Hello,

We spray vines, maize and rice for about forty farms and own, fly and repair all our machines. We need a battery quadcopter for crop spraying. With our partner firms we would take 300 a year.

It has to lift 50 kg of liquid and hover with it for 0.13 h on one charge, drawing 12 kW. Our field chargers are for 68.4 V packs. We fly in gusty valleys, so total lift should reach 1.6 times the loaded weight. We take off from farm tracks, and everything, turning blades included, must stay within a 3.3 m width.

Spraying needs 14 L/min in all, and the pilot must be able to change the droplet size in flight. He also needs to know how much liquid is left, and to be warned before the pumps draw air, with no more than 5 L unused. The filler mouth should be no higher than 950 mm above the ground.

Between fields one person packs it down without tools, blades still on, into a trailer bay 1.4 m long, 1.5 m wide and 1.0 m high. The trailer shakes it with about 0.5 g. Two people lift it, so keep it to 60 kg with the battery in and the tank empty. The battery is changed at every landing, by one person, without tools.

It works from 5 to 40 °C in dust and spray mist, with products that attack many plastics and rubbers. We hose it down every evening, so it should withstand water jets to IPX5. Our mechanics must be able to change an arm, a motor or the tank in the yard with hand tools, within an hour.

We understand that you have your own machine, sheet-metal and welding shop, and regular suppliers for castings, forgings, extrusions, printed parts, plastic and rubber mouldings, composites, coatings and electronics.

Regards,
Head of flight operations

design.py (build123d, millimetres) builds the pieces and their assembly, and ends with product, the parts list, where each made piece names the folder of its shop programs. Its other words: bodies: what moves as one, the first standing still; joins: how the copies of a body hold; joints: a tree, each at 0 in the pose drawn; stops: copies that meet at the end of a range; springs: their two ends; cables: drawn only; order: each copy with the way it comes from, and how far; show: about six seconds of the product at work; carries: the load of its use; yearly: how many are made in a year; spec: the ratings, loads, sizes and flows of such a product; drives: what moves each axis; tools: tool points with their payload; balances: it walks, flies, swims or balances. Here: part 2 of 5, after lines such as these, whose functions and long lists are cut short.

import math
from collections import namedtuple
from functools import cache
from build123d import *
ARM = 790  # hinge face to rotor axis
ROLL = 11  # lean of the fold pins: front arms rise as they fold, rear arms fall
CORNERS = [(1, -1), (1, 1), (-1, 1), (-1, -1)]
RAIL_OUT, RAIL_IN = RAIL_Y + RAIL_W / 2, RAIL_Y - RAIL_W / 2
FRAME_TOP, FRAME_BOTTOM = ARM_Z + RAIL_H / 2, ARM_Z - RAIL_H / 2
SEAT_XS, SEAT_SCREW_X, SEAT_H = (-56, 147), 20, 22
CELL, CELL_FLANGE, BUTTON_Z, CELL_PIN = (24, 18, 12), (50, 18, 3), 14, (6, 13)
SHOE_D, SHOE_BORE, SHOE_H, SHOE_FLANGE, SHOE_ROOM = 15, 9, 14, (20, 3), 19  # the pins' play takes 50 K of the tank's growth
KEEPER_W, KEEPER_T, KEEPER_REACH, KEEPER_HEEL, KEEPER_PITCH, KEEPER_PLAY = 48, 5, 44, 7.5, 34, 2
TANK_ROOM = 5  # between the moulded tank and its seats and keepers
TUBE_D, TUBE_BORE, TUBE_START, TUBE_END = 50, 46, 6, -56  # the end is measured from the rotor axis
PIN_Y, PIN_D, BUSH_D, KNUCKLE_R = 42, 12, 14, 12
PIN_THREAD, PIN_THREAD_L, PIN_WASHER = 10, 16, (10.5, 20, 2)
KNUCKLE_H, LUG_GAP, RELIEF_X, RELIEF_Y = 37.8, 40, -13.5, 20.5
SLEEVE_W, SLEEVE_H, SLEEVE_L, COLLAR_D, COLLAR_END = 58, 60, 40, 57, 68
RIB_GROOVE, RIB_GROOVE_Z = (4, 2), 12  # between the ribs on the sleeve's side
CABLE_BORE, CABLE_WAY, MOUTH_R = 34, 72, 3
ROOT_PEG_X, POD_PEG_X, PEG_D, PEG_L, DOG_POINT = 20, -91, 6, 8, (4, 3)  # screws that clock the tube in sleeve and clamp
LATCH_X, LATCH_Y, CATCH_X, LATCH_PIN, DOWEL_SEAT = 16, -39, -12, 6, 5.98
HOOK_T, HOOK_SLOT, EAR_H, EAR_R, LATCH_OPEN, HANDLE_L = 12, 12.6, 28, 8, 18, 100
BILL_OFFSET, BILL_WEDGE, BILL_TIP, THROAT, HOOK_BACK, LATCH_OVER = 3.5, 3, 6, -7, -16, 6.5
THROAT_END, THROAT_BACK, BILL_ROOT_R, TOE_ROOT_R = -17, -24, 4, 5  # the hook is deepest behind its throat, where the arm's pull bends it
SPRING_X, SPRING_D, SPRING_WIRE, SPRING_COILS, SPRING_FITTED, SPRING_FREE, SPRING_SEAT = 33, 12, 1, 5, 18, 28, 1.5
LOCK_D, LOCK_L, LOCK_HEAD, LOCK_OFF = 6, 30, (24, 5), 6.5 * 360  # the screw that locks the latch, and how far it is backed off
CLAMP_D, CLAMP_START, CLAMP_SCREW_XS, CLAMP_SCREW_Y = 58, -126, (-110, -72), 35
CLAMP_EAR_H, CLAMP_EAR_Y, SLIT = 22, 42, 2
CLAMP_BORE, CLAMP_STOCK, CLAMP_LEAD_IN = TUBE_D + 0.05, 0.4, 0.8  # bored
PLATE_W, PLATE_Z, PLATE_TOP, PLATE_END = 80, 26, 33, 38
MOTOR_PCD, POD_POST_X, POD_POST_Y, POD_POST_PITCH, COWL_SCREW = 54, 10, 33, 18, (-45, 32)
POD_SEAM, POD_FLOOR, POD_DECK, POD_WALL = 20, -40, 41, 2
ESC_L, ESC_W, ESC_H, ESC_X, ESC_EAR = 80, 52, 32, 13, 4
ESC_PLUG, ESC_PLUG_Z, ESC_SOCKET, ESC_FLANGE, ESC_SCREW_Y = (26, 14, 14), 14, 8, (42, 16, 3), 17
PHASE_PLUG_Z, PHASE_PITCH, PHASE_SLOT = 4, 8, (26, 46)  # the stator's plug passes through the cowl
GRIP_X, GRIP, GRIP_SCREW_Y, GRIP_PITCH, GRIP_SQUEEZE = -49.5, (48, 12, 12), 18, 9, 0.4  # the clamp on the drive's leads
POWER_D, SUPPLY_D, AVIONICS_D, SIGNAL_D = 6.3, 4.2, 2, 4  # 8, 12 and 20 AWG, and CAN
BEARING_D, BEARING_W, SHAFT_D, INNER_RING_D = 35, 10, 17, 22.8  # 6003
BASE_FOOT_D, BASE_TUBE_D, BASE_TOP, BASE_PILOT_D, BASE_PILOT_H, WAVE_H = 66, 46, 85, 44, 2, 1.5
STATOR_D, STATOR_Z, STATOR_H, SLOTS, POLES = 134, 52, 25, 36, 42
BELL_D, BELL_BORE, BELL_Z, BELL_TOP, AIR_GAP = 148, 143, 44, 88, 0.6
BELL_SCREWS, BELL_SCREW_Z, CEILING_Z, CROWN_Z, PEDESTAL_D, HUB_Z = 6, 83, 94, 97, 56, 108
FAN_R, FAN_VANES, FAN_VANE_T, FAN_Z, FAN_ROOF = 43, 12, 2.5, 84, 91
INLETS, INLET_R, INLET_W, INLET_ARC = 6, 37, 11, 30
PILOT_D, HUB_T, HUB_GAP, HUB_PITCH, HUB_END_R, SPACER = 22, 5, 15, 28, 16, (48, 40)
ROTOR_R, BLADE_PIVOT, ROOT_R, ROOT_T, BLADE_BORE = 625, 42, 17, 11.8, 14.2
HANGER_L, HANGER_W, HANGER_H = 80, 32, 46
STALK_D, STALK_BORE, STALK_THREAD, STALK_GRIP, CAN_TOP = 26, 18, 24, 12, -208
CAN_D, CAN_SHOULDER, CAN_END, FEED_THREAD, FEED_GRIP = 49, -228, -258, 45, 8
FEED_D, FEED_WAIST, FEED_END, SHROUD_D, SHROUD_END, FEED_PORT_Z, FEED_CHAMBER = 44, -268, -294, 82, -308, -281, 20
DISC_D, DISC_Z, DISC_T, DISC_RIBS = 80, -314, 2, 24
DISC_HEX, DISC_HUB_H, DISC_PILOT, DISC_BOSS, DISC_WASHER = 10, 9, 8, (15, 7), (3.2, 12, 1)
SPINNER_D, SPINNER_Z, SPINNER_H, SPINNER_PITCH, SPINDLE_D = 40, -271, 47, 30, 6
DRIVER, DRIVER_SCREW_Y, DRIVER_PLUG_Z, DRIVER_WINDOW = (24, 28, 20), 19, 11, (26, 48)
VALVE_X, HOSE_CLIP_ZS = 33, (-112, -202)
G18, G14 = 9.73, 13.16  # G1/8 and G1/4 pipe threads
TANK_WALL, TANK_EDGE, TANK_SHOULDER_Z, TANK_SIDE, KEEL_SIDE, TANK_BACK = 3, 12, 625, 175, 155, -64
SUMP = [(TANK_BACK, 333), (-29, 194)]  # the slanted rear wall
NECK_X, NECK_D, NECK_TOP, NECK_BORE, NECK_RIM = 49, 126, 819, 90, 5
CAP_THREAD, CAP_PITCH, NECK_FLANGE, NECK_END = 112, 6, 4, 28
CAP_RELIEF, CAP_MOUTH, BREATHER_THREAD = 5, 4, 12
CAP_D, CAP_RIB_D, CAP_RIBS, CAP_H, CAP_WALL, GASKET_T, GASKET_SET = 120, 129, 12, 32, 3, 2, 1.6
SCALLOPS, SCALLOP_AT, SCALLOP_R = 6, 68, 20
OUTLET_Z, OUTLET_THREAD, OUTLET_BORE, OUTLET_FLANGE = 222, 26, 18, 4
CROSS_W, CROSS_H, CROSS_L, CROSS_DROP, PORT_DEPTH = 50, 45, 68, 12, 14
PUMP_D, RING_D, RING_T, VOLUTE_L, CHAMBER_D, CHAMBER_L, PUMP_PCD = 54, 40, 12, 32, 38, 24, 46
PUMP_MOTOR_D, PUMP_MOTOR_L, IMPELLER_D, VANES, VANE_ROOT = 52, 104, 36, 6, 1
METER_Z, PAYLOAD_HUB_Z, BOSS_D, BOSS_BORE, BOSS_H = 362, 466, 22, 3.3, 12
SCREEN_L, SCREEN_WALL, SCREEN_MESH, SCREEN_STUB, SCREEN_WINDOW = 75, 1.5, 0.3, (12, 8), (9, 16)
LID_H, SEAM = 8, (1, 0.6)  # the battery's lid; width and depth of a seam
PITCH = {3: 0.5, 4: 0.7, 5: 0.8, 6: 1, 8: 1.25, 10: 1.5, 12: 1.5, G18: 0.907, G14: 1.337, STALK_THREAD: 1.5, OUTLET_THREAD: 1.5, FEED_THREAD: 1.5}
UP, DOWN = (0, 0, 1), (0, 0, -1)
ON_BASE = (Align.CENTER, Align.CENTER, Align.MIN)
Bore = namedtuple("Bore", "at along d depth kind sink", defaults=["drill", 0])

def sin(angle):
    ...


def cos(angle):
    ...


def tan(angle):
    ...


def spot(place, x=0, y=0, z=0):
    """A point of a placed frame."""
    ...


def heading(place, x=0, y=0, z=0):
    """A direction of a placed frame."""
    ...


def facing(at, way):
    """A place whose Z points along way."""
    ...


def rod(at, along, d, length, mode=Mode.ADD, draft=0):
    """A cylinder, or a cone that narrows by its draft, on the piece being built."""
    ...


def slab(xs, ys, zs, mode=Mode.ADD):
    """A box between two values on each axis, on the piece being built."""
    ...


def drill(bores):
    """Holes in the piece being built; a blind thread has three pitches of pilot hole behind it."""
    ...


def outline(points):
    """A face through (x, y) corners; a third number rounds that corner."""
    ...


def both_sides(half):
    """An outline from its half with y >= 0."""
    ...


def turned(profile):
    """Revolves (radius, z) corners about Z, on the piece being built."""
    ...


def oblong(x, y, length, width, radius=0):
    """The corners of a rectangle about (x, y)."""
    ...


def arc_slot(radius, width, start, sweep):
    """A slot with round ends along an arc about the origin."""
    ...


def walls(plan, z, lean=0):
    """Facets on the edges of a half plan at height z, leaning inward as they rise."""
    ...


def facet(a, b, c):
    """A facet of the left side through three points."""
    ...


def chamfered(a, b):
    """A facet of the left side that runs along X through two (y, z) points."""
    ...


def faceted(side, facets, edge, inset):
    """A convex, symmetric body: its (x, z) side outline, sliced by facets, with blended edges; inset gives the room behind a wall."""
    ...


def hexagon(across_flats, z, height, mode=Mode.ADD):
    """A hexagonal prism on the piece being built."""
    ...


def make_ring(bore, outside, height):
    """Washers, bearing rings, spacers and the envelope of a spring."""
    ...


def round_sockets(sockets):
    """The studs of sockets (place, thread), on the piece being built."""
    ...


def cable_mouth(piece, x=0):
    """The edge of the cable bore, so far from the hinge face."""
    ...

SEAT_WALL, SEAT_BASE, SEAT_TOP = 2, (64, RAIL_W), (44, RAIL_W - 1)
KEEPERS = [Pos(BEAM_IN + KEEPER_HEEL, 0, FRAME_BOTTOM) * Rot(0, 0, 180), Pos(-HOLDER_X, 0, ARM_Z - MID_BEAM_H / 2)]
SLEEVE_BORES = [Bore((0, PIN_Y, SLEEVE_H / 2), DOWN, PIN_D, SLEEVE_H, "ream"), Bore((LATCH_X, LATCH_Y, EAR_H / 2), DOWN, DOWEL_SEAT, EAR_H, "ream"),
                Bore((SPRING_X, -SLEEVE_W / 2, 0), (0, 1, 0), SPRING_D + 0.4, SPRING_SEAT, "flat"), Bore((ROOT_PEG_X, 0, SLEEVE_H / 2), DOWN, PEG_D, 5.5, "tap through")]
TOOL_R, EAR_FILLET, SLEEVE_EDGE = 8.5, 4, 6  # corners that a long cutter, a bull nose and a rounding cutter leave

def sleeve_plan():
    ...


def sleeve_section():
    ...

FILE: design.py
@cache
def make_root_sleeve():
    with BuildPart() as sleeve:
        extrude(sleeve_plan(), amount=SLEEVE_H / 2, both=True)
        extrude(Plane.YZ * sleeve_section(), amount=SLEEVE_L, both=True, mode=Mode.INTERSECT)
        rod((SLEEVE_L, 0, 0), (1, 0, 0), COLLAR_D, COLLAR_END - SLEEVE_L)
        slab((-20, SLEEVE_L), (SLEEVE_W / 2, 70), (-LUG_GAP / 2, LUG_GAP / 2), Mode.SUBTRACT)
        slab((0, SLEEVE_L), (-70, -SLEEVE_W / 2), (-HOOK_SLOT / 2, HOOK_SLOT / 2), Mode.SUBTRACT)
        for z in (RIB_GROOVE_Z, -RIB_GROOVE_Z):
            slab((-20, SLEEVE_L), (SLEEVE_W / 2 - RIB_GROOVE[1], SLEEVE_W / 2), (z - RIB_GROOVE[0] / 2, z + RIB_GROOVE[0] / 2), Mode.SUBTRACT)
        rod((TUBE_START, 0, 0), (1, 0, 0), TUBE_D + 0.2, COLLAR_END, Mode.SUBTRACT)
        rod((COLLAR_END, 0, 0), (-1, 0, 0), TUBE_D + 1.8, 1, Mode.SUBTRACT, draft=45)
        rod((0, 0, 0), (1, 0, 0), CABLE_BORE, TUBE_START, Mode.SUBTRACT)
        fillet(cable_mouth(sleeve), MOUTH_R)
        chamfer(cable_mouth(sleeve, TUBE_START), 1)
        drill(SLEEVE_BORES)
    return sleeve.part


# The hook is drawn about its pivot. Its bill is an arc off that centre: a 7 degree wedge that takes up 0.35 of scatter or wear either way. Its tip is concentric,
# so no load can push it off the catch pin. The lock screw in the handle bears on the sleeve: it drives the wedge home, and bars the handle until it is backed off.
# The heel stops the hook when the handle is pressed, the toe while the arm is folded.
HOOK_REACH, HOOK_FLOOR = CATCH_X - LATCH_X - LATCH_PIN / 2, -SLEEVE_W / 2 - LATCH_Y
BILL_R = math.hypot(CATCH_X - LATCH_X, BILL_OFFSET) + LATCH_PIN / 2
TIP_R = math.sqrt(BILL_R ** 2 - (BILL_OFFSET - BILL_WEDGE) ** 2 + BILL_WEDGE ** 2)
HOOK_HEEL, HOOK_TOE = ((x, (HOOK_FLOOR - x * sin(angle)) / cos(angle)) for x, angle in ((9, LATCH_OPEN), (-12, -LATCH_OVER)))
LOCK_X, SPRING_Y = SPRING_X - LATCH_X, HOOK_FLOOR + SPRING_SEAT - SPRING_FITTED
HOOK_BORES = [Bore((0, 0, HOOK_T / 2), DOWN, LATCH_PIN + 0.05, HOOK_T, "ream"), Bore((LOCK_X, HOOK_BACK, 0), (0, 1, 0), LOCK_D, SPRING_Y - HOOK_BACK, "tap through")]


def hook_plan(stock=0):
    """The outline, with so much left on the bill and in the throat."""
    floor = THROAT + stock
    with BuildSketch() as throat:
        with Locations((0, BILL_OFFSET)):
            Circle(BILL_R - stock)
        Circle(TIP_R - stock, mode=Mode.INTERSECT)
        add(outline([(2 * HOOK_REACH, floor), (-22, floor), (-22, 2 * BILL_TIP), (2 * HOOK_REACH, 2 * BILL_TIP)]), mode=Mode.INTERSECT)
        fillet(throat.vertices().sort_by_distance((HOOK_REACH, floor, 0))[0], BILL_ROOT_R)
    with BuildSketch() as plan:
        add(outline([(HOOK_REACH + 5, BILL_TIP), (HOOK_REACH - 3, BILL_TIP, 1), (HOOK_REACH - 12, -8, 2), (HOOK_REACH - 8, THROAT_BACK, 5), (THROAT_END, THROAT_BACK, 20),
                     (0, HOOK_BACK, 20), (36, HOOK_BACK, 60), (HANDLE_L, -26, 2), (HANDLE_L, -20, 2), (27, SPRING_Y, 10), (HOOK_HEEL[0], SPRING_Y, 2), HOOK_HEEL, HOOK_TOE,
                     (THROAT_END - stock, floor, TOE_ROOT_R), (HOOK_REACH + 5, floor)]))
        add(throat.sketch, mode=Mode.SUBTRACT)
    return plan.sketch


@cache
def make_latch_hook():
    with BuildPart() as hook:
        extrude(hook_plan(), amount=HOOK_T / 2, both=True)
        drill(HOOK_BORES)
    return hook.part


@cache
def make_lock_screw():
    """DIN 653 knurled thumb screw, with a dog point."""
    (across, high), (point, length) = LOCK_HEAD, DOG_POINT
    with BuildPart() as screw:
        turned([(0, high), (across / 2, high), (across / 2, 0), (LOCK_D / 2, 0), (LOCK_D / 2, length - LOCK_L), (point / 2, length - LOCK_L), (point / 2, -LOCK_L), (0, -LOCK_L)])
        with BuildSketch():
            with PolarLocations(across / 2, 24):
                Rectangle(1, 1, rotation=45)
        extrude(amount=high, mode=Mode.SUBTRACT)
    return screw.part


@cache
def make_tube_screw():
    """ISO 4028 set screw, drawn from the shoulder of its dog point."""
    point, length = DOG_POINT
    with BuildPart() as screw:
        turned([(0, PEG_L - length), (PEG_D / 2, PEG_L - length), (PEG_D / 2, 0), (point / 2, 0), (point / 2, 0.4 - length), (point / 2 - 0.4, -length), (0, -length)])
        hexagon(3, PEG_L - length - 2.5, 2.5, Mode.SUBTRACT)
    return screw.part


@cache
def make_arm_tube():
    """Drilled at the root for either lean of the fold pin, so that one tube serves all arms."""
    with BuildPart() as tube:
        with BuildSketch(Plane.YZ.offset(TUBE_START)):
            Circle(TUBE_D / 2)
            Circle(TUBE_BORE / 2, mode=Mode.SUBTRACT)
        extrude(amount=ARM + TUBE_END - TUBE_START)
        for x, roll in [(ARM + POD_PEG_X, 0), *[(ROOT_PEG_X, half + lean) for half in (0, 180) for lean in (ROLL, -ROLL)]]:
            rod((x, 0, 0), (0, sin(roll), cos(roll)), DOG_POINT[0] + 0.1, TUBE_D, Mode.SUBTRACT)
    return tube.part


@cache
def make_fold_pin():
    """ISO 7379 shoulder screw, 12 x 60, M10."""
    shoulder, tip = PIN_D / 2 - 0.015, -SLEEVE_H - PIN_THREAD_L
    with BuildPart() as pin:
        turned([(0, 9), (8.5, 9), (9, 8.5), (9, 0), (shoulder, 0), (shoulder, -SLEEVE_H), (PIN_THREAD / 2, -SLEEVE_H), (PIN_THREAD / 2, tip), (0, tip)])
        hexagon(6, 4, 5, Mode.SUBTRACT)
    return pin.part


@cache
def make_fold_bush():
    with BuildPart() as bush:
        turned([(PIN_D / 2 + 0.02, 1), (10, 1), (10, 0), (BUSH_D / 2 + 0.02, 0), (BUSH_D / 2 + 0.02, -14), (PIN_D / 2 + 0.02, -14)])
    return bush.part


# ======== Drive pod

MOTOR_SCREWS = [(MOTOR_PCD / 2 * cos(a), MOTOR_PCD / 2 * sin(a)) for a in range(45, 360, 90)]
POD_POSTS = [(POD_POST_X + sx * POD_POST_PITCH / 2, sy * POD_POST_Y) for sx, sy in CORNERS]
COWL_SCREWS = [(COWL_SCREW[0], s * COWL_SCREW[1]) for s in (1, -1)]
GRIP_SCREWS = [(GRIP_X, s * GRIP_SCREW_Y) for s in (1, -1)]
PILOT_GROOVE = BASE_PILOT_H + 0.3
MOUNT_BORES = [Bore((0, 0, PLATE_Z), UP, 28, PLATE_TOP - PLATE_Z, "flat"),
               *[Bore((x, y, PLATE_Z), UP, 5.5, PLATE_TOP - PLATE_Z, sink=11.2) for x, y in MOTOR_SCREWS],
               Bore((POD_PEG_X, 0, PLATE_TOP), DOWN, PEG_D, PLATE_TOP - TUBE_D / 2 + 0.5, "tap through"),
               *[Bore((x, y, PLATE_TOP), DOWN, d, PLATE_TOP - PLATE_Z, "tap through") for spots, d in ((POD_POSTS, 5), (COWL_SCREWS + GRIP_SCREWS, 4)) for x, y in spots],
               *[b for x in CLAMP_SCREW_XS for b in (Bore((x, CLAMP_SCREW_Y, -CLAMP_EAR_H / 2), UP, 5.5, (CLAMP_EAR_H - SLIT) / 2),
                                                     Bore((x, CLAMP_SCREW_Y, SLIT / 2), UP, 5, (CLAMP_EAR_H - SLIT) / 2, "tap through"))]]


def mount_section():
    """The extruded section: ring, ear and motor plate, with stock in the bore."""
    with BuildSketch() as section:
        Circle(CLAMP_D / 2)
        add(outline(oblong(0, (PLATE_Z + PLATE_TOP) / 2, PLATE_W, PLATE_TOP - PLATE_Z, 1)))
        add(outline([(-22, 17), (22, 17), (22, PLATE_Z), (-22, PLATE_Z)]))
        add(outline([(0, -CLAMP_EAR_H / 2), (CLAMP_EAR_Y, -CLAMP_EAR_H / 2, 1), (CLAMP_EAR_Y, CLAMP_EAR_H / 2, 1), (0, CLAMP_EAR_H / 2)]))
        Circle(CLAMP_BORE / 2 - CLAMP_STOCK, mode=Mode.SUBTRACT)
    return section.sketch


@cache
def make_motor_mount():
    with BuildPart() as mount:
        extrude(Plane.YZ.offset(CLAMP_START) * mount_section(), amount=PLATE_END - CLAMP_START)
        slab((TUBE_END, PLATE_END), (-50, 50), (-50, PLATE_Z), Mode.SUBTRACT)
        rod((CLAMP_START, 0, 0), (1, 0, 0), CLAMP_BORE, TUBE_END - CLAMP_START, Mode.SUBTRACT)
        rod((CLAMP_START, 0, 0), (1, 0, 0), CLAMP_BORE + 2 * CLAMP_LEAD_IN, 1, Mode.SUBTRACT, draft=45)
        slab((CLAMP_START, TUBE_END), (0, CLAMP_EAR_Y), (-SLIT / 2, SLIT / 2), Mode.SUBTRACT)
        with BuildSketch(Plane.XY.offset(PLATE_TOP)):  # the motor's pilot stands in this groove, and the rim inside it retains the lower bearing
            Circle(BASE_PILOT_D / 2)
            Circle(BEARING_D / 2, mode=Mode.SUBTRACT)
        extrude(amount=-PILOT_GROOVE, mode=Mode.SUBTRACT)
        drill(MOUNT_BORES)
    return mount.part


BASE_BORES = [Bore((x, y, STATOR_Z), DOWN, 5.5, STATOR_Z - PLATE_TOP) for x, y in MOTOR_SCREWS]
# The lower bearing is pressed in and takes the thrust. The upper one slides in its seat, on a wave washer that preloads both.
SEAT_R, SLIDE_R, LOW_SHOULDER, HIGH_BEARING = BEARING_D / 2 - 0.01, BEARING_D / 2 + 0.01, PLATE_TOP + BEARING_W, BASE_TOP - BEARING_W
WAVE_Z, PILOT_Z, PILOT_R = HIGH_BEARING - WAVE_H, PLATE_TOP - BASE_PILOT_H, BASE_PILOT_D / 2 - 0.03
BASE_PROFILE = [(SEAT_R + 0.5, PLATE_TOP), (SEAT_R + 0.5, PILOT_Z), (PILOT_R - 0.5, PILOT_Z), (PILOT_R, PILOT_Z + 0.5), (PILOT_R, PLATE_TOP),
                (BASE_FOOT_D / 2, PLATE_TOP), (BASE_FOOT_D / 2, STATOR_Z), (BASE_TUBE_D / 2 - 0.01, STATOR_Z),
                (BASE_TUBE_D / 2 - 0.01, BASE_TOP - 1), (BASE_TUBE_D / 2 - 1, BASE_TOP), (SLIDE_R + 0.5, BASE_TOP), (SLIDE_R, BASE_TOP - 0.5), (SLIDE_R, WAVE_Z),
                (SEAT_R - 2, WAVE_Z), (SEAT_R - 2, LOW_SHOULDER), (SEAT_R, LOW_SHOULDER), (SEAT_R, PLATE_TOP + 0.5)]


@cache
def make_motor_base():
    with BuildPart() as base:
        turned(BASE_PROFILE)
        drill(BASE_BORES)
    return base.part


STATOR_BORES = [Bore((x, y, STATOR_Z), UP, 5, 12, "tap") for x, y in MOTOR_SCREWS]
COIL_RISE = 5


@cache
def make_stator():
    r = STATOR_D / 2
    with BuildPart() as stator:
        with BuildSketch(Plane.XY.offset(STATOR_Z)):
            Circle(r)
            with PolarLocations(r, SLOTS, 180 / SLOTS):
                Rectangle(46, 1.6, mode=Mode.SUBTRACT)
            Circle(BASE_TUBE_D / 2, mode=Mode.SUBTRACT)
        extrude(amount=STATOR_H)
        with BuildSketch(Plane.XY.offset(STATOR_Z - COIL_RISE)):
            with PolarLocations(r - 13, SLOTS):
                Rectangle(17, 6)
        extrude(amount=STATOR_H + 2 * COIL_RISE)
        drill(STATOR_BORES)
    return stator.part


@cache
def make_magnet_ring():
    inner = STATOR_D / 2 + AIR_GAP
    with BuildPart() as magnets:
        with BuildSketch(Plane.XY.offset(STATOR_Z)):
            Circle(BELL_BORE / 2 - 0.05)
            Circle(inner, mode=Mode.SUBTRACT)
            with PolarLocations(inner, POLES):
                Rectangle(6, 1, mode=Mode.SUBTRACT)
        extrude(amount=STATOR_H)
    return magnets.part


BELL_SCREW_WAYS = [Vector(cos(a), sin(a)) for a in range(30, 360, 360 // BELL_SCREWS)]
YOKE_PROFILE = [(BELL_BORE / 2, BELL_Z), (BELL_D / 2 - 0.6, BELL_Z), (BELL_D / 2, BELL_Z + 0.6), (BELL_D / 2, BELL_TOP), (BELL_BORE / 2 + 0.5, BELL_TOP), (BELL_BORE / 2, BELL_TOP - 0.5)]
YOKE_BORES = [Bore(way * (BELL_D / 2) + Vector(0, 0, BELL_SCREW_Z), -way, 3.2, 3.5) for way in BELL_SCREW_WAYS]
HUB_SCREWS = [(sx * HUB_PITCH / 2, sy * HUB_PITCH / 2) for sx, sy in CORNERS]
SPIGOT_R, CROWN_R, RIM_R, RIM_Z = BELL_BORE / 2 - 0.03, 55, 65, BELL_SCREW_Z - 4
CROWN_PROFILE = [(SHAFT_D / 2, CEILING_Z), (FAN_R, CEILING_Z), (FAN_R, FAN_Z), (RIM_R, FAN_Z), (RIM_R, RIM_Z), (SPIGOT_R - 0.5, RIM_Z), (SPIGOT_R, RIM_Z + 0.5), (SPIGOT_R, BELL_TOP),
                 (BELL_D / 2, BELL_TOP), (BELL_D / 2, BELL_TOP + 3, 3), (CROWN_R, CROWN_Z), (PEDESTAL_D / 2 + 3, CROWN_Z), (PEDESTAL_D / 2, CROWN_Z + 3),
                 (PEDESTAL_D / 2, HUB_Z), (SHAFT_D / 2 + 0.6, HUB_Z), (SHAFT_D / 2, HUB_Z - 0.6)]
CROWN_BORES = [*[Bore((x, y, HUB_Z), DOWN, 5, HUB_Z - CEILING_Z, "tap through") for x, y in HUB_SCREWS],
               *[Bore(way * SPIGOT_R + Vector(0, 0, BELL_SCREW_Z), -way, 3, SPIGOT_R - RIM_R + 0.1, "tap through") for way in BELL_SCREW_WAYS]]
SHAFT_END = PLATE_TOP + 0.5
SHAFT_PROFILE = [(0, SHAFT_END), (SHAFT_D / 2 - 0.6, SHAFT_END), (SHAFT_D / 2, SHAFT_END + 0.6), (SHAFT_D / 2, CEILING_Z - 2), (SHAFT_D / 2 + 0.02, CEILING_Z - 1),
                 (SHAFT_D / 2 + 0.02, HUB_Z), (PILOT_D / 2 - 0.02, HUB_Z), (PILOT_D / 2 - 0.02, HUB_Z + HUB_T - 1), (PILOT_D / 2 - 1, HUB_Z + HUB_T), (0, HUB_Z + HUB_T)]
SHAFT_BORES = [Bore((0, 0, SHAFT_END), UP, 6, 12, "tap")]


def lathe_piece(profile, bores=()):
    with BuildPart() as piece:
        turned(profile)
        drill(bores)
    return piece.part


@cache
def make_rotor_yoke():
    return lathe_piece(YOKE_PROFILE, YOKE_BORES)


def fan_channel():
    """The room between two vanes."""
    half = 180 / FAN_VANES
    apex = FAN_VANE_T / 2 / sin(half)
    with BuildSketch() as channel:
        add(outline(both_sides([(x, (x - apex) * tan(half)) for x in (FAN_R - 5, BELL_D / 2)])))
        Circle(RIM_R, mode=Mode.INTERSECT)
        fillet(channel.vertices().filter_by(lambda corner: corner.X > FAN_R and abs(corner.Y) > 1), TOOL_R)
    return channel.sketch


def fan_inlet():
    return arc_slot(INLET_R, INLET_W, -INLET_ARC / 2, INLET_ARC)

@cache
def make_rotor_crown():
    """It is the motor's fan: in hover it draws about 8 L/s in under the hub and drives it down through the windings, which keeps them within 50 K of the air."""
    with BuildPart() as crown:
        turned(CROWN_PROFILE)
        for shape, count, low, high in ((fan_channel(), FAN_VANES, FAN_Z, FAN_ROOF), (fan_inlet(), INLETS, CEILING_Z, CROWN_Z)):
            with BuildSketch(Plane.XY.offset(low)):
                with PolarLocations(0, count):
                    add(shape)
            extrude(amount=high - low, mode=Mode.SUBTRACT)
        drill(CROWN_BORES)
    return crown.part


@cache
def make_rotor_shaft():
    return lathe_piece(SHAFT_PROFILE, SHAFT_BORES)


SPACER_BORE, SPACER_D, WAVE_RING, WAVE_T = 18, 22, (28, 34.5), 0.3


@cache
def make_wave_washer(ring, room):
    """Three waves. In the motor it is 3 high when free and presses with 60 N; under a blade, 2 high and 100 N."""
    rise = (room + 0.2 - WAVE_T) / 2
    with BuildPart() as washer:
        for start in range(0, 360, 120):
            rims = [Edge.make_spline([Vector(d / 2 * cos(a), d / 2 * sin(a), rise * (1 + cos(3 * a))) for a in range(start, start + 121, 15)],
                                     tangents=[Vector(-sin(a), cos(a)) for a in (start, start + 120)]) for d in ring]
            add(Solid.extrude(Face.make_surface_from_curves(*rims), Vector(0, 0, WAVE_T)))
    return washer.part


@cache
def make_bearing_spacer():
    return make_ring(SPACER_BORE, SPACER_D, HIGH_BEARING - LOW_SHOULDER)


@cache
def make_crown_spacer():
    return make_ring(SPACER_BORE, SPACER_D, CEILING_Z - BASE_TOP)


# The supply plug goes into the controller's inner end and the stator's plug into its outer end. Two screws hold each; their keys are opposite, so they can't be swapped.
ESC_MOUTH = Plane((ESC_X - ESC_L / 2, 0, ESC_PLUG_Z), x_dir=(0, -1, 0), z_dir=(-1, 0, 0))
PHASE_MOUTH = Plane((ESC_X + ESC_L / 2, 0, PHASE_PLUG_Z), x_dir=(0, 1, 0), z_dir=(1, 0, 0))
PHASE_X = PHASE_MOUTH.origin.X + (ESC_FLANGE[2] + ESC_PLUG[2]) / 2
ESC_BORES = [Bore(spot(Location(mouth), s * ESC_SCREW_Y), -mouth.z_dir, 3, 7, "tap") for mouth in (ESC_MOUTH, PHASE_MOUTH) for s in (1, -1)]


def plug_section(key, grown=0):
    """The corner toward key is cut off."""
    y, z = (size / 2 + grown for size in ESC_PLUG[:2])
    return outline([(y, z, 3), (-y, z, 3), (-y, 3 - z), (3 - y, -z), (y, -z, 1)] if key < 0 else [(y, z, 3), (-y, z, 3), (-y, -z, 1), (y - 3, -z), (y, 3 - z)])


def flanged_plug(key):
    with BuildPart() as plug:
        extrude(Plane.XY.offset(-ESC_SOCKET) * plug_section(key), amount=ESC_SOCKET + ESC_PLUG[2])
        chamfer(plug.edges().group_by(Axis.Z)[0], 0.5)
        extrude(outline(oblong(0, 0, *ESC_FLANGE[:2], 4)), amount=ESC_FLANGE[2])
        drill(Bore((s * ESC_SCREW_Y, 0, 0), UP, 3.4, ESC_FLANGE[2]) for s in (1, -1))
    return plug.part


@cache
def make_drive_plug():
    return flanged_plug(-1)


@cache
def make_phase_plug():
    return flanged_plug(1)


@cache
def make_speed_controller():
    with BuildPart() as esc:
        extrude(Plane.XY.offset(PLATE_Z) * outline(oblong(ESC_X, 0, ESC_L, ESC_W, 5)), amount=-ESC_H)
        extrude(Plane.XY.offset(PLATE_Z) * outline(oblong(POD_POST_X, 0, POD_POST_PITCH + 13, 2 * POD_POST_Y + 13, 6)), amount=-ESC_EAR)
        with BuildSketch(Plane.XY.offset(PLATE_Z - ESC_H)):
            with Locations((ESC_X, 0)), GridLocations(0, 7, 1, 6):
                Rectangle(ESC_L - 22, 3.5)
        extrude(amount=5, mode=Mode.SUBTRACT)
        for mouth, key in ((ESC_MOUTH, -1), (PHASE_MOUTH, 1)):
            extrude(mouth * plug_section(key, 0.1), amount=-ESC_SOCKET - 0.5, mode=Mode.SUBTRACT)
        drill([*ESC_BORES, *[Bore((x, y, PLATE_Z), DOWN, 5.5, ESC_EAR) for x, y in POD_POSTS]])
    return esc.part


# Two halves of a clamp under the mount grip the drive's leads where they leave the tube, so a fold pulls on the mount and not on the plug.
GRIP_FRAME = Location(Plane((GRIP_X, 0, ESC_PLUG_Z), x_dir=(0, 1, 0), z_dir=(1, 0, 0)))
GRIP_BORES = [Bore((s * GRIP_SCREW_Y, 0, 0), (0, 1, 0), 4.5, GRIP[1]) for s in (1, -1)]


def lead_clamp_flat():
    with BuildSketch() as flat:
        Rectangle(*GRIP[:2], align=(Align.CENTER, Align.MIN))
        for x, d in ((-GRIP_PITCH, POWER_D), (0, SIGNAL_D), (GRIP_PITCH, POWER_D)):
            with Locations((x, -GRIP_SQUEEZE / 2)):
                Circle(d / 2, mode=Mode.SUBTRACT)
    return flat.sketch


@cache
def make_lead_clamp():
    with BuildPart() as clamp:
        extrude(lead_clamp_flat(), amount=GRIP[2] / 2, both=True)
        drill(GRIP_BORES)
    return clamp.part


HUB_FITS = [Bore((0, 0, HUB_T), DOWN, PILOT_D, HUB_T, "ream"), *[Bore((s * BLADE_PIVOT, 0, HUB_T), DOWN, 8.05, HUB_T, "ream") for s in (1, -1)]]
SPACER_BORES = [Bore((0, 0, HUB_GAP), DOWN, 24, HUB_GAP + 1), *[Bore((x, y, HUB_GAP), DOWN, 5.5, HUB_GAP + 1) for x, y in HUB_SCREWS]]
# A blade folds until its shank meets the spacer's corner.
SPACER_CORNER = (SPACER[0] / 2 - BLADE_PIVOT, SPACER[1] / 2)
BLADE_FOLD = math.degrees(math.atan2(SPACER_CORNER[1], SPACER_CORNER[0]) - math.asin(ROOT_R / math.hypot(*SPACER_CORNER)))


def hub_flat():
    lean = math.degrees(math.asin((PEDESTAL_D / 2 - HUB_END_R) / BLADE_PIVOT))
    with BuildSketch() as flat:
        Circle(PEDESTAL_D / 2)
        for s in (1, -1):
            with Locations((s * BLADE_PIVOT, 0)):
                Circle(HUB_END_R)
            add(outline(both_sides([(s * (x + r * sin(lean)), r * cos(lean)) for x, r in ((0, PEDESTAL_D / 2), (BLADE_PIVOT, HUB_END_R))])))
        with Locations(*HUB_SCREWS):
            Circle(2.75, mode=Mode.SUBTRACT)
    return flat.sketch


@cache
def make_hub_plate():
    with BuildPart() as plate:
        extrude(hub_flat(), amount=HUB_T)
        drill(HUB_FITS)
    return plate.part


@cache
def make_hub_spacer():
    with BuildPart() as spacer:
        Box(*SPACER, HUB_GAP, align=ON_BASE)
        drill(SPACER_BORES)
    return spacer.part


# ======== Atomiser

HANGER_END, HANGER_SEAT = POD_FLOOR - HANGER_H, POD_FLOOR - 5
HANGER_BORES = [Bore((0, 0, HANGER_END), UP, STALK_THREAD, STALK_GRIP + 1, "tap"), Bore((0, 0, POD_FLOOR), DOWN, 17, HANGER_H - STALK_GRIP),
                *[b for x, y in POD_POSTS for b in (Bore((x - POD_POST_X, y, HANGER_END), UP, 9.5, HANGER_SEAT - HANGER_END, "flat"),
                                                    Bore((x - POD_POST_X, y, POD_FLOOR), DOWN, 5.5, 6))]]
DRIVER_BORES = [Bore((0, s * DRIVER_SCREW_Y, POD_FLOOR), DOWN, 3, 7, "tap") for s in (1, -1)]


def hanger_profile():
    return outline(both_sides([(POD_FLOOR, HANGER_L / 2), (POD_FLOOR - 8, HANGER_L / 2), (HANGER_END + 12, 24), (HANGER_END, 16)]))


@cache
def make_atomiser_hanger():
    with BuildPart() as hanger:
        extrude(Plane((0, 0, 0), x_dir=UP, z_dir=(-1, 0, 0)) * hanger_profile(), amount=HANGER_W / 2, both=True)
        drill(HANGER_BORES + DRIVER_BORES)
    return hanger.part


# The driver is screwed to the hanger, which cools it, and stands up into the pod. The arm's lead plugs into its side, the motor's into its underside.
DRIVER_SOCKETS = [(facing((-DRIVER[0] / 2, 0, DRIVER_PLUG_Z), (-1, 0, 0)), 12), (facing((0, 0, 0), DOWN), 12)]


@cache
def make_atomiser_driver():
    with BuildPart() as driver:
        extrude(outline(oblong(0, 0, *DRIVER[:2], 3)), amount=DRIVER[2])
        chamfer(driver.edges().group_by(Axis.Z)[-1], 1)
        extrude(outline(oblong(0, 0, 10, 2 * DRIVER_SCREW_Y + 8, 3)), amount=3)
        round_sockets(DRIVER_SOCKETS)
        drill(Bore((0, s * DRIVER_SCREW_Y, 0), UP, 3.4, 3) for s in (1, -1))
    return driver.part


def stud(d, start, end):
    """The (radius, z) corners of a male thread from its shoulder to its tip: relief, crest and lead-in."""
    way, pitch = math.copysign(1, end - start), PITCH.get(d, CAP_PITCH)
    root, relief = d / 2 - 0.7 * pitch, 2 * pitch if pitch < 2 else CAP_RELIEF
    return [(root, start), (root, start + way * relief), (d / 2, start + way * relief), (d / 2, end - way * 0.7 * pitch), (root, end)]


STALK_PROFILE = [(STALK_BORE / 2, HANGER_END + STALK_GRIP), *stud(STALK_THREAD, HANGER_END, HANGER_END + STALK_GRIP)[::-1], (STALK_D / 2, HANGER_END),
                 (STALK_D / 2, CAN_TOP), *stud(STALK_THREAD, CAN_TOP, CAN_TOP - STALK_GRIP), (STALK_BORE / 2, CAN_TOP - STALK_GRIP)]
CAN_ROOF, CAN_R = CAN_TOP - STALK_GRIP - 1, (FEED_THREAD - PITCH[FEED_THREAD]) / 2
CAN_PROFILE = [(STALK_THREAD / 2, CAN_TOP), (15, CAN_TOP), (CAN_D / 2, CAN_SHOULDER + 3, 12), (CAN_D / 2, CAN_END), (FEED_THREAD / 2, CAN_END), (FEED_THREAD / 2, CAN_END + FEED_GRIP + 2),
               (CAN_R, CAN_END + FEED_GRIP + 2), (CAN_R, CAN_ROOF - 6), (CAN_R - 3.5, CAN_ROOF), (STALK_THREAD / 2, CAN_ROOF)]
# The feed cools the motor, which sits on heat paste in its cup, 3 above the liquid. At 8 L/min and full speed the motor loses 60 W; the liquid takes 8 W/K
# and the downwash 1 W/K, so its case stays within 15 K of the liquid, and its winding within 55 K.
FEED_TOP, CHAMBER_TOP, CUP_R = CAN_END + FEED_GRIP, SPINNER_Z - 3, SPINNER_D / 2 + 0.05
FEED_NECK = [(CAN_D / 2, CAN_END - 1), (FEED_D / 2, FEED_WAIST), (FEED_D / 2, FEED_END), (SHROUD_D / 2 - 8, FEED_END - 4)]
FEED_PROFILE = [(SPINDLE_D / 2 + 0.25, SPINNER_Z), (CUP_R, SPINNER_Z), (CUP_R, FEED_TOP - 0.5), (CUP_R + 0.5, FEED_TOP), *stud(FEED_THREAD, CAN_END, FEED_TOP)[::-1], (CAN_D / 2, CAN_END),
                *FEED_NECK, (SHROUD_D / 2, SHROUD_END + 3), (SHROUD_D / 2, SHROUD_END), (FEED_CHAMBER / 2, SHROUD_END), (FEED_CHAMBER / 2, CHAMBER_TOP), (SPINDLE_D / 2 + 0.25, CHAMBER_TOP)]
FEED_SEAT_Z, FEED_PORT_X = SPINNER_Z - 19, FEED_D / 2 - 1.5
FEED_BORES = [Bore((FEED_D / 2, 0, FEED_PORT_Z), (-1, 0, 0), 15, FEED_D / 2 - FEED_PORT_X, "flat"), Bore((FEED_PORT_X, 0, FEED_PORT_Z), (-1, 0, 0), G18, 12, "tap through"),
              *[b for s in (1, -1) for b in (Bore((0, s * SPINNER_PITCH / 2, SHROUD_END), UP, 6, FEED_SEAT_Z - SHROUD_END, "flat"),
                                             Bore((0, s * SPINNER_PITCH / 2, SPINNER_Z), DOWN, 3.2, 20))]]


@cache
def make_atomiser_stalk():
    return lathe_piece(STALK_PROFILE)


@cache
def make_atomiser_can():
    return lathe_piece(CAN_PROFILE)


@cache
def make_atomiser_feed():
    return lathe_piece(FEED_PROFILE, FEED_BORES)


def d_section(play=0):
    """A motor's shaft with a flat 0.5 deep."""
    with BuildSketch() as section:
        Circle(SPINDLE_D / 2 + play)
        with Locations((SPINDLE_D - 0.5 + play, 0)):
            Rectangle(SPINDLE_D, SPINDLE_D, mode=Mode.SUBTRACT)
    return section.sketch


def d_shaft(z, length, mode=Mode.ADD):
    """A shaft's flatted end, or its drafted seat, on the piece being built."""
    extrude(Plane.XY.offset(z) * d_section(), amount=length, taper=-0.6 * (mode == Mode.SUBTRACT), mode=mode)


# A steel hub takes the spindle's flat, and its hexagon drives the disc with 4 MPa at peak torque. The screw clamps washer and hub to the spindle's shoulder; the disc lies between them.
DISC_TOP = DISC_Z + DISC_T
DISC_HUB_TOP, SPINDLE_END, DISC_HUB_PLAY = DISC_TOP + DISC_HUB_H, DISC_Z + 0.3, 0.01


@cache
def make_disc_hub():
    with BuildPart() as hub:
        hexagon(DISC_HEX, DISC_TOP, DISC_HUB_H)
        rod((0, 0, DISC_Z), UP, DISC_PILOT, DISC_T)
        extrude(Plane.XY.offset(DISC_Z) * d_section(DISC_HUB_PLAY), amount=DISC_HUB_TOP - DISC_Z, mode=Mode.SUBTRACT)
    return hub.part


@cache
def make_atomiser_disc():
    with BuildPart() as disc:
        rod((0, 0, DISC_Z), UP, DISC_D, DISC_T, draft=2)
        rod((0, 0, DISC_TOP), UP, *DISC_BOSS, draft=1)
        with BuildSketch(Plane.XY.offset(DISC_TOP)):
            with PolarLocations(DISC_D / 2 - 15, DISC_RIBS):
                Rectangle(28, 1.2)
        extrude(amount=2.5, taper=2)
        with BuildSketch(Plane.XY.offset(DISC_TOP)):
            RegularPolygon(DISC_HEX / 2 + 0.02, 6, major_radius=False)
        extrude(amount=DISC_BOSS[1], taper=-0.6, mode=Mode.SUBTRACT)
        rod((0, 0, DISC_Z), UP, DISC_PILOT + 0.05, DISC_T, Mode.SUBTRACT)
    return disc.part


SPINNER_BORES = [Bore((0, s * SPINNER_PITCH / 2, SPINNER_Z), UP, 3, 7, "tap") for s in (1, -1)]
SPINDLE_BORES = [Bore((0, 0, SPINDLE_END), UP, 3, 8, "tap")]


@cache
def make_atomiser_motor():
    top = SPINNER_Z + SPINNER_H
    return lathe_piece([(SPINDLE_D / 2 + 0.03, SPINNER_Z), (SPINNER_D / 2 - 0.6, SPINNER_Z), (SPINNER_D / 2, SPINNER_Z + 0.6), (SPINNER_D / 2, top, 3),
                        (0, top), (0, top - 3), (SPINDLE_D / 2 + 0.03, top - 3)], SPINNER_BORES)


@cache
def make_atomiser_spindle():
    with BuildPart() as spindle:
        d_shaft(SPINDLE_END, DISC_HUB_TOP - SPINDLE_END)
        rod((0, 0, DISC_HUB_TOP), UP, SPINDLE_D, SPINNER_Z + SPINNER_H - 3.1 - DISC_HUB_TOP)
        drill(SPINDLE_BORES)
    return spindle.part


VALVE_RISE, VALVE_NUT, SPRAY_HOSE_D = 38, 6, 8


@cache
def make_valve_stud():
    """The threaded half of the drip valve: a spanner turns it while the elbow stands."""
    with BuildPart() as half:
        rod((0, 0, 0), DOWN, G18, 7)
        rod((0, 0, 0), UP, 14, FEED_D / 2 - FEED_PORT_X)
        hexagon(13, 0, VALVE_NUT)
        rod((0, 0, -7), UP, 6, 7 + VALVE_NUT, Mode.SUBTRACT)
    return half.part


@cache
def make_drip_valve():
    """Swivelling push-in elbow with an anti-drip valve: Z along its stud, X along its hose."""
    reach = VALVE_X - FEED_PORT_X
    with BuildPart() as valve:
        rod((0, 0, VALVE_NUT), UP, 14, reach + 9 - VALVE_NUT)
        rod((0, 0, reach), (1, 0, 0), 12, VALVE_RISE)
        rod((0, 0, 0), UP, 6, reach + 3, Mode.SUBTRACT)
        rod((0, 0, reach), (1, 0, 0), 5, VALVE_RISE, Mode.SUBTRACT)
        rod((VALVE_RISE, 0, reach), (-1, 0, 0), SPRAY_HOSE_D, 12, Mode.SUBTRACT)
    return valve.part


@cache
def make_hose_clip():
    with BuildPart() as clip:
        with BuildSketch():
            Rectangle(VALVE_X, 3, align=(Align.MIN, Align.CENTER))
            for x, d in ((0, STALK_D - 0.04), (VALVE_X, SPRAY_HOSE_D + 0.2)):
                with Locations((x, 0)):
                    Circle(d / 2 + 1.5)
                    Circle(d / 2, mode=Mode.SUBTRACT)
        extrude(amount=3, both=True)
    return clip.part


# ======== Tank

SUMP_LEAN = math.degrees(math.atan2(SUMP[1][0] - SUMP[0][0], SUMP[0][1] - SUMP[1][1]))
OUTLET_X = SUMP[1][0] - (OUTLET_Z - SUMP[1][1]) * tan(SUMP_LEAN)
OUTLET = Location(Plane((OUTLET_X, 0, OUTLET_Z), x_dir=(0, 1, 0), z_dir=(-cos(SUMP_LEAN), 0, -sin(SUMP_LEAN))))
SEAT_NOTCH_Z, NOTCH_EDGE, NOTCH_RIM, NOTCH_L = FRAME_TOP + BUTTON_Z + SHOE_H, 3, 6, 40
PANEL, PANEL_DEPTH = [(-12, 518, 6), (116, 518, 6), (116, 314, 6), (28, 314, 6), (-12, 408, 20)], 4
TANK_BORES = [Bore((NECK_X, 0, NECK_TOP), DOWN, NECK_BORE + 6, 2 * TANK_WALL), Bore(OUTLET.position, heading(OUTLET, z=-1), 25, 2 * TANK_WALL)]


def grooved(bulge, keeper, inset):
    # the groove for a keeper runs out at both sides of this bulge of the tank
    floor, low, high = KEEPER_REACH + TANK_ROOM + inset, -KEEPER_T - KEEPER_PLAY - inset, TANK_ROOM + 2 + inset
    with BuildPart() as body:
        add(bulge)
        groove = outline([(0, low), (floor, low, NOTCH_EDGE + inset), (floor, high, NOTCH_EDGE + inset), (0, high)])
        extrude(keeper * (Plane.XZ * groove), amount=RAIL_IN, both=True, mode=Mode.SUBTRACT)
        fillet(body.edges(Select.NEW), NOTCH_RIM - inset)
    return body.part


@cache
def tank_body(inset=0):
    """The closed tank, or the room behind its wall."""
    shoulder = faceted(
        [(-132, TANK_SHOULDER_Z), (190, TANK_SHOULDER_Z), (270, 695), (270, 716), (228, 750), (110, 794), (-98, 794), (-132, 745)],
        [*walls([(-132, 140), (-112, 186), (-74, RAIL_OUT), (150, RAIL_OUT), (232, 135), (270, 70)], 0),
         chamfered((RAIL_OUT, 753), (183, 794)), facet((103, RAIL_OUT, 753), (150, RAIL_OUT, 743), (110, 183, 794)),
         facet((-74, RAIL_OUT, 753), (-112, 186, 735), (-80, 183, 794))], TANK_EDGE, inset)
    with BuildPart() as notch:
        half, roof = SEAT_TOP[0] / 2 + TANK_ROOM - NOTCH_EDGE, SEAT_NOTCH_Z - NOTCH_EDGE
        extrude(Plane.XZ * outline([(-42, FRAME_TOP - 6), (42, FRAME_TOP - 6), (half, roof, 2), (-half, roof, 2)]), amount=NOTCH_L / 2, both=True)
        offset(amount=NOTCH_EDGE + inset, kind=Kind.ARC)
    with BuildPart() as notched:
        add(shoulder)
        with Locations(*[(x, hand * (RAIL_IN - TANK_ROOM + NOTCH_EDGE + NOTCH_L / 2)) for x in SEAT_XS for hand in (1, -1)]):
            add(notch.part, mode=Mode.SUBTRACT)
        fillet(notched.edges(Select.NEW), NOTCH_RIM - inset)
    ridge = faceted(
        [(-120, 730), (264, 700), (264, 730, 30), (222, 770, 130), (128, 806, 130), (-76, 806, 40), (-120, 756)],
        [*walls([(200, 150), (264, 66)], 0), chamfered((108, 790), (86, 806)), chamfered((154, 720), (112, 786))], TANK_EDGE, inset)
    keel = faceted(
        [(TANK_BACK, 700), *SUMP, (25, 192), (200, 246), (215, 285), (258, 440), (258, 700)],
        [*walls([(TANK_BACK, 132), (-50, KEEL_SIDE), (150, KEEL_SIDE), (227, 118), (258, 50)], 0),
         facet((-10, KEEL_SIDE, 237), (97, KEEL_SIDE, 266), (25, 95, 192)), facet((-50, KEEL_SIDE, 317), (-10, KEEL_SIDE, 237), (-29, 105, 194))], TANK_EDGE, inset)
    cheeks = faceted(
        [(-58, 690), (-58, 380), (-6, 244), (100, 236), (194, 252), (208, 290), (236, 400), (236, 690)],
        [*walls([(-49, KEEL_SIDE), (-34, TANK_SIDE), (198, TANK_SIDE), (225, 120)], 0), chamfered((TANK_SIDE, 284), (KEEL_SIDE, 265)),
         facet((-34, TANK_SIDE, 399), (9, TANK_SIDE, 284), (-2, KEEL_SIDE, 265)), facet((146, TANK_SIDE, 284), (198, TANK_SIDE, 296), (194, 120, 252)),
         facet((198, TANK_SIDE, 460), (184, TANK_SIDE, 620), (211, 120, 620))], TANK_EDGE, inset)
    flare = faceted([(-118, 660), (-118, 540), (-40, 462), (-20, 462), (-20, 660)],
                    [*walls([(-118, 120), (-76, TANK_SIDE - 4), (0, TANK_SIDE - 4)], 0),
                     facet((-76, TANK_SIDE - 4, 545), (-45, TANK_SIDE - 4, 514), (-100, 120, 522))], TANK_EDGE, inset)
    gusset = faceted([(-150, 600), (230, 600), (230, 645), (-150, 645)],
                     [*walls([(-118, 0), (-118, 122), (-76, TANK_SIDE), (186, TANK_SIDE), (186, 0)], TANK_SHOULDER_Z - 6, -45),
                      *walls([(-131, 0), (-131, 130), (-100, 184), (179, 184), (196, 167), (196, 0)], 0)], TANK_EDGE, inset)
    with BuildPart() as tank:
        add([notched.part, ridge, grooved(keel, KEEPERS[0], inset), cheeks, grooved(flare, KEEPERS[1], inset), gusset])
        rod((NECK_X, 0, 780), UP, NECK_D - 2 * inset, NECK_TOP - inset - 780)
        fillet(tank.edges().group_by(Axis.Z)[-1], NECK_RIM - inset)
        rod((NECK_X, 0, 798 - inset * tan(22.5)), UP, NECK_D + 24 - 2 * inset, 14, draft=45)
        for hand in (1, -1):
            rims = []
            for rise in (0, PANEL_DEPTH + 2):
                with BuildSketch(Plane.XZ.offset(-hand * (TANK_SIDE - PANEL_DEPTH - inset + rise))) as rim:
                    add(outline(PANEL))
                    offset(amount=1 + rise + inset * tan(22.5))
                rims.append(rim.sketch)
            loft(rims, ruled=True, mode=Mode.SUBTRACT)
    return tank.part


@cache
def make_tank():
    with BuildPart() as tank:
        add(tank_body())
        add(tank_body(TANK_WALL), mode=Mode.SUBTRACT)
        drill(TANK_BORES)
    return tank.part


NECK_PROFILE = [(NECK_BORE / 2, -TANK_WALL), (NECK_BORE / 2 + 2.8, -TANK_WALL), (NECK_BORE / 2 + 2.8, 0), (NECK_D / 2 - NECK_RIM, 0), (NECK_D / 2 - NECK_RIM, NECK_FLANGE),
                *stud(CAP_THREAD, NECK_FLANGE, NECK_END)[:-2], (CAP_THREAD / 2, NECK_END - 2), (CAP_THREAD / 2 - 2, NECK_END), (NECK_BORE / 2 + 2, NECK_END),
                (NECK_BORE / 2 + 2, NECK_END - 3), (NECK_BORE / 2, NECK_END - 3)]
CAP_Z = NECK_FLANGE + 1
CAP_ROOF, CAP_TOP = NECK_END + GASKET_SET, CAP_Z + CAP_H
CAP_DECK, CAP_BAND = CAP_ROOF + CAP_WALL + 1.4, CAP_Z + 8
CAP_START = CAP_Z + CAP_MOUTH  # the thread begins behind a plain mouth: three turns take the cap off
CAP_PROFILE = [(CAP_THREAD / 2, CAP_START), (CAP_THREAD / 2 + 0.5, CAP_START), (CAP_THREAD / 2 + 0.5, CAP_Z), (CAP_D / 2 + 1, CAP_Z), (CAP_D / 2 + 1, CAP_BAND), (CAP_RIB_D / 2, CAP_BAND), (CAP_RIB_D / 2, CAP_TOP - 5), (CAP_D / 2, CAP_TOP), (CAP_D / 2 - 8, CAP_TOP),
               (CAP_D / 2 - 8, CAP_DECK), (BREATHER_THREAD / 2, CAP_DECK), (BREATHER_THREAD / 2, CAP_ROOF), (CAP_THREAD / 2 + 0.5, CAP_ROOF), (CAP_THREAD / 2 + 0.5, CAP_ROOF - CAP_RELIEF), (CAP_THREAD / 2, CAP_ROOF - CAP_RELIEF)]
FLUTE_R = 10
# the grip's flutes and the scallops of the top rim: distance from the axis, radius, number, floor
CAP_FLUTES = [(CAP_D / 2 - 1 + FLUTE_R, FLUTE_R, CAP_RIBS, CAP_BAND - 1), (SCALLOP_AT, SCALLOP_R, SCALLOPS, CAP_DECK)]


@cache
def make_filler_neck():
    return lathe_piece(NECK_PROFILE)


@cache
def make_filler_cap():
    with BuildPart() as cap:
        turned(CAP_PROFILE)
        for at, radius, count, z in CAP_FLUTES:
            with BuildSketch(Plane.XY.offset(z)):
                with PolarLocations(at, count):
                    Circle(radius)
            extrude(amount=CAP_H, mode=Mode.SUBTRACT)
    return cap.part


@cache
def make_cap_gasket():
    return make_ring(NECK_BORE + 5, CAP_THREAD + 1.6, GASKET_T)


@cache
def make_breather():
    return lathe_piece([(2, -6), (BREATHER_THREAD / 2, -6), (BREATHER_THREAD / 2, 0), (9, 0), (9, 6, 2), (0, 6), (0, 4), (2, 4)])


@cache
def make_strainer():
    r = NECK_BORE / 2
    with BuildPart() as strainer:
        turned([(r + 1.8, 2.5), (r + 1.8, 0), (r - 1, 0), (r - 7, -90), (0, -90), (0, -88.8), (r - 8.2, -88.8), (r - 2.2, 2.5)])
        with BuildSketch(Plane.XY.offset(-90)):
            with PolarLocations(24, 12):
                SlotOverall(24, 3)
        extrude(amount=2, mode=Mode.SUBTRACT)
    return strainer.part


PORT_GASKET, CROSS_RISE = 1.6, CROSS_H / 2
CROSS_BORES = [*[Bore((0, 0, z), way, OUTLET_THREAD, PORT_DEPTH, "tap") for z, way in ((0, UP), (CROSS_H, DOWN))],
               *[Bore((s * CROSS_L / 2, CROSS_DROP, CROSS_RISE), (-s, 0, 0), OUTLET_THREAD, PORT_DEPTH, "tap") for s in (1, -1)]]
CROSS_WAY, PLUG_TIP = OUTLET_THREAD - PITCH[OUTLET_THREAD], 1 - PORT_DEPTH
PLUG_PROFILE = [(0, PORT_DEPTH), (RING_D / 2 - 2, PORT_DEPTH), (RING_D / 2, PORT_DEPTH - 2), (RING_D / 2, 0), *stud(OUTLET_THREAD, 0, PLUG_TIP),
                (SCREEN_STUB[0] / 2, PLUG_TIP), (SCREEN_STUB[0] / 2, PLUG_TIP + SCREEN_STUB[1] + 1), (0, PLUG_TIP + SCREEN_STUB[1] + 1)]
RING_PROFILE = [(OUTLET_THREAD / 2, 0), (RING_D / 2 - 1, 0), (RING_D / 2, 1), (RING_D / 2, RING_T - 1), (RING_D / 2 - 1, RING_T), (OUTLET_THREAD / 2, RING_T)]
INLET_L, INLET_BORE, PUMP_NOSE = RING_T + PORT_GASKET + PORT_DEPTH - 1, 16, 6
# A lock ring clocks each pump, and the cross on the outlet. The gasket under it grips a plain land of the stud, so nothing leaks along the thread.
STUD_ROOT, LAND = OUTLET_THREAD / 2 - 0.7 * PITCH[OUTLET_THREAD], (0.5 - RING_T, -4 - RING_T)
INLET_STUD = [*stud(OUTLET_THREAD, 0, -INLET_L)[:3], (OUTLET_THREAD / 2, LAND[0]), (STUD_ROOT, LAND[0]), (STUD_ROOT, LAND[1]), (OUTLET_THREAD / 2, LAND[1]), *stud(OUTLET_THREAD, 0, -INLET_L)[3:]]
STUD_THREADS = [(-3, LAND[0]), (LAND[1], -INLET_L)]
OUTLET_PROFILE = [(OUTLET_BORE / 2, -TANK_WALL), (12.3, -TANK_WALL), (12.3, 0), (18, 0), (18, OUTLET_FLANGE),
                  *[(r, OUTLET_FLANGE - z) for r, z in INLET_STUD], (OUTLET_BORE / 2, OUTLET_FLANGE + INLET_L)]
VOLUTE_PROFILE = [(INLET_BORE / 2, -INLET_L), *INLET_STUD[::-1], (PUMP_D / 2 - 0.5, 0), (PUMP_D / 2, 0.5), (PUMP_D / 2, VOLUTE_L), (CHAMBER_D / 2 + 0.6, VOLUTE_L),
                  (CHAMBER_D / 2, VOLUTE_L - 1.5), (CHAMBER_D / 2, VOLUTE_L - CHAMBER_L), (INLET_BORE / 2, VOLUTE_L - CHAMBER_L)]
PUMP_SCREWS = [(PUMP_PCD / 2 * cos(a), PUMP_PCD / 2 * sin(a)) for a in range(45, 360, 90)]
PUMP_PORT = (PUMP_D / 2 - 2, 0, VOLUTE_L - (CHAMBER_L + PUMP_NOSE) / 2)
VOLUTE_BORES = [Bore((PUMP_D / 2, 0, PUMP_PORT[2]), (-1, 0, 0), 19, 2, "flat"), Bore(PUMP_PORT, (-1, 0, 0), G14, 8, "tap through"),
                *[Bore((x, y, 0), UP, 3.2, VOLUTE_L + 1) for x, y in PUMP_SCREWS]]
PUMP_MOTOR_BORES = [Bore((x, y, VOLUTE_L), UP, 3, 9, "tap") for x, y in PUMP_SCREWS]
IMPELLER_Z, IMPELLER_H = VOLUTE_L - PUMP_NOSE - 1, 16
SHAFT_TIP, HUB_TIP = IMPELLER_Z - 9, IMPELLER_Z - 11
PUMP_SHAFT_BORES = [Bore((0, 0, SHAFT_TIP), UP, 3, 8, "tap")]


@cache
def make_tank_outlet():
    return lathe_piece(OUTLET_PROFILE)


@cache
def make_tank_boss():
    return make_ring(BOSS_BORE, BOSS_D, BOSS_H)


SHOE_PROFILE = [(SHOE_BORE / 2 + 1, 0), (SHOE_D / 2 - 0.5, 0), (SHOE_D / 2, 0.5), (SHOE_D / 2, SHOE_H - SHOE_FLANGE[1]), (SHOE_FLANGE[0] / 2, SHOE_H - SHOE_FLANGE[1]),
                (SHOE_FLANGE[0] / 2, SHOE_H), (SHOE_BORE / 2, SHOE_H), (SHOE_BORE / 2, 1)]


@cache
def make_tank_shoe():
    """Its flange widens the weld that takes the pin's side load."""
    return lathe_piece(SHOE_PROFILE)

@cache
def make_port_gasket():
    return make_ring(2 * STUD_ROOT - 0.4, 35, GASKET_T)


def cross_section():
    return outline(oblong(CROSS_DROP / 2, CROSS_RISE, CROSS_W, CROSS_H))


@cache
def make_pump_cross():
    with BuildPart() as cross:
        extrude(Plane.YZ * cross_section(), amount=CROSS_L / 2, both=True)
        rod((0, 0, 0), UP, CROSS_WAY, CROSS_H, Mode.SUBTRACT)
        rod((-CROSS_L / 2, CROSS_DROP, CROSS_RISE), (1, 0, 0), CROSS_WAY, CROSS_L, Mode.SUBTRACT)
        drill(CROSS_BORES)
    return cross.part


@cache
def make_drain_plug():
    return lathe_piece(PLUG_PROFILE)


CROSS_Z = OUTLET_FLANGE + RING_T + PORT_GASKET
DRAIN_Z = CROSS_Z + CROSS_H + PORT_GASKET


@cache
def make_outlet_screen():
    """Its finger stands in the tank and its collar fills the outlet, so all liquid passes the mesh on its way to the windows in the cross. It comes out with the drain plug."""
    (stub, length), r, foot, tip = SCREEN_STUB, OUTLET_BORE / 2 - 0.1, DRAIN_Z + PLUG_TIP, -TANK_WALL - SCREEN_L
    with BuildPart() as screen:
        turned([(0, foot + length), (stub / 2 - 0.5, foot + length), (stub / 2 + 0.04, foot + length - 1), (stub / 2 + 0.04, foot), (r, foot), (r, -TANK_WALL), (r - 0.5, -TANK_WALL - 1),
                (r - 0.5, tip, 2), (0, tip), (0, tip + SCREEN_WALL), (r - SCREEN_WALL, tip + SCREEN_WALL), (r - SCREEN_WALL, foot - 2), (0, foot - 2)])
        for count, width, start, height in ((4, SCREEN_WINDOW[0], foot - 3, SCREEN_WINDOW[1]), (12, SCREEN_MESH, -TANK_WALL - 3, SCREEN_L - 7)):
            with BuildSketch(Plane.XY.offset(start)):
                with PolarLocations(r, count):
                    Rectangle(r - 1, width)
            extrude(amount=-height, mode=Mode.SUBTRACT)
    return screen.part


@cache
def make_lock_ring():
    return lathe_piece(RING_PROFILE)


@cache
def make_pump_housing():
    return lathe_piece(VOLUTE_PROFILE, VOLUTE_BORES)


@cache
def impeller_body():
    with BuildPart() as body:
        rod((0, 0, IMPELLER_Z), DOWN, CHAMBER_D + 2, 2)
        rod((0, 0, IMPELLER_Z - 2), DOWN, 10.5, IMPELLER_Z - 2 - HUB_TIP, draft=1.5)
        with BuildSketch(Plane.XY.offset(IMPELLER_Z - 2)):
            with PolarLocations(IMPELLER_D / 2 - 5.5, VANES):
                Rectangle(10, 2, rotation=25)
        extrude(amount=2 - IMPELLER_H, taper=1)
        roots = body.faces().filter_by(Plane.XY).sort_by(Axis.Z)[-2].inner_wires()
        fillet(roots.edges(), VANE_ROOT)
        rod((0, 0, IMPELLER_Z), DOWN, IMPELLER_D, IMPELLER_H, Mode.INTERSECT)  # the roots run out at the rim
        rod((0, 0, HUB_TIP), UP, 3.2, SHAFT_TIP - HUB_TIP, Mode.SUBTRACT)
    return body.part


@cache
def make_impeller():
    with BuildPart() as impeller:
        add(impeller_body())
        d_shaft(SHAFT_TIP, IMPELLER_Z - SHAFT_TIP, Mode.SUBTRACT)
    return impeller.part


@cache
def make_pump_motor():
    r, nose, z, end = PUMP_MOTOR_D / 2, CHAMBER_D / 2 - 0.05, VOLUTE_L - PUMP_NOSE, VOLUTE_L + PUMP_MOTOR_L
    fins = [p for k in range(8) for p in ((r, z + 22 + 7 * k), (r - 2.5, z + 23 + 7 * k), (r - 2.5, z + 25 + 7 * k), (r, z + 26 + 7 * k))]
    with BuildPart() as motor:
        turned([(SPINDLE_D / 2 + 0.03, z), (nose, z), (nose, z + 1.2), (nose - 1.5, z + 1.2), (nose - 1.5, z + 4), (nose, z + 4), (nose, VOLUTE_L), (r, VOLUTE_L), *fins,
                *[(r - depth, end - back) for depth, back in ((0, 6 + SEAM[0]), (SEAM[1], 6 + SEAM[0]), (SEAM[1], 6), (0, 6))],  # the end cap's seam
                (r, end, 2), (0, end), (0, end - 20), (SPINDLE_D / 2 + 0.03, end - 20)])
        for s in (1, -1):  # and its lugs
            rod((s * (r - 1), 0, end - 6), UP, 8, 5)
        rod((r - 2, 0, end - 14), (1, 0, 0), 10, 10)
        drill(PUMP_MOTOR_BORES)
    return motor.part


@cache
def make_pump_shaft():
    with BuildPart() as shaft:
        d_shaft(SHAFT_TIP, IMPELLER_Z - SHAFT_TIP)
        rod((0, 0, IMPELLER_Z), UP, SPINDLE_D, VOLUTE_L + PUMP_MOTOR_L - 20.1 - IMPELLER_Z)
        drill(PUMP_SHAFT_BORES)
    return shaft.part


FITTING_L = 22
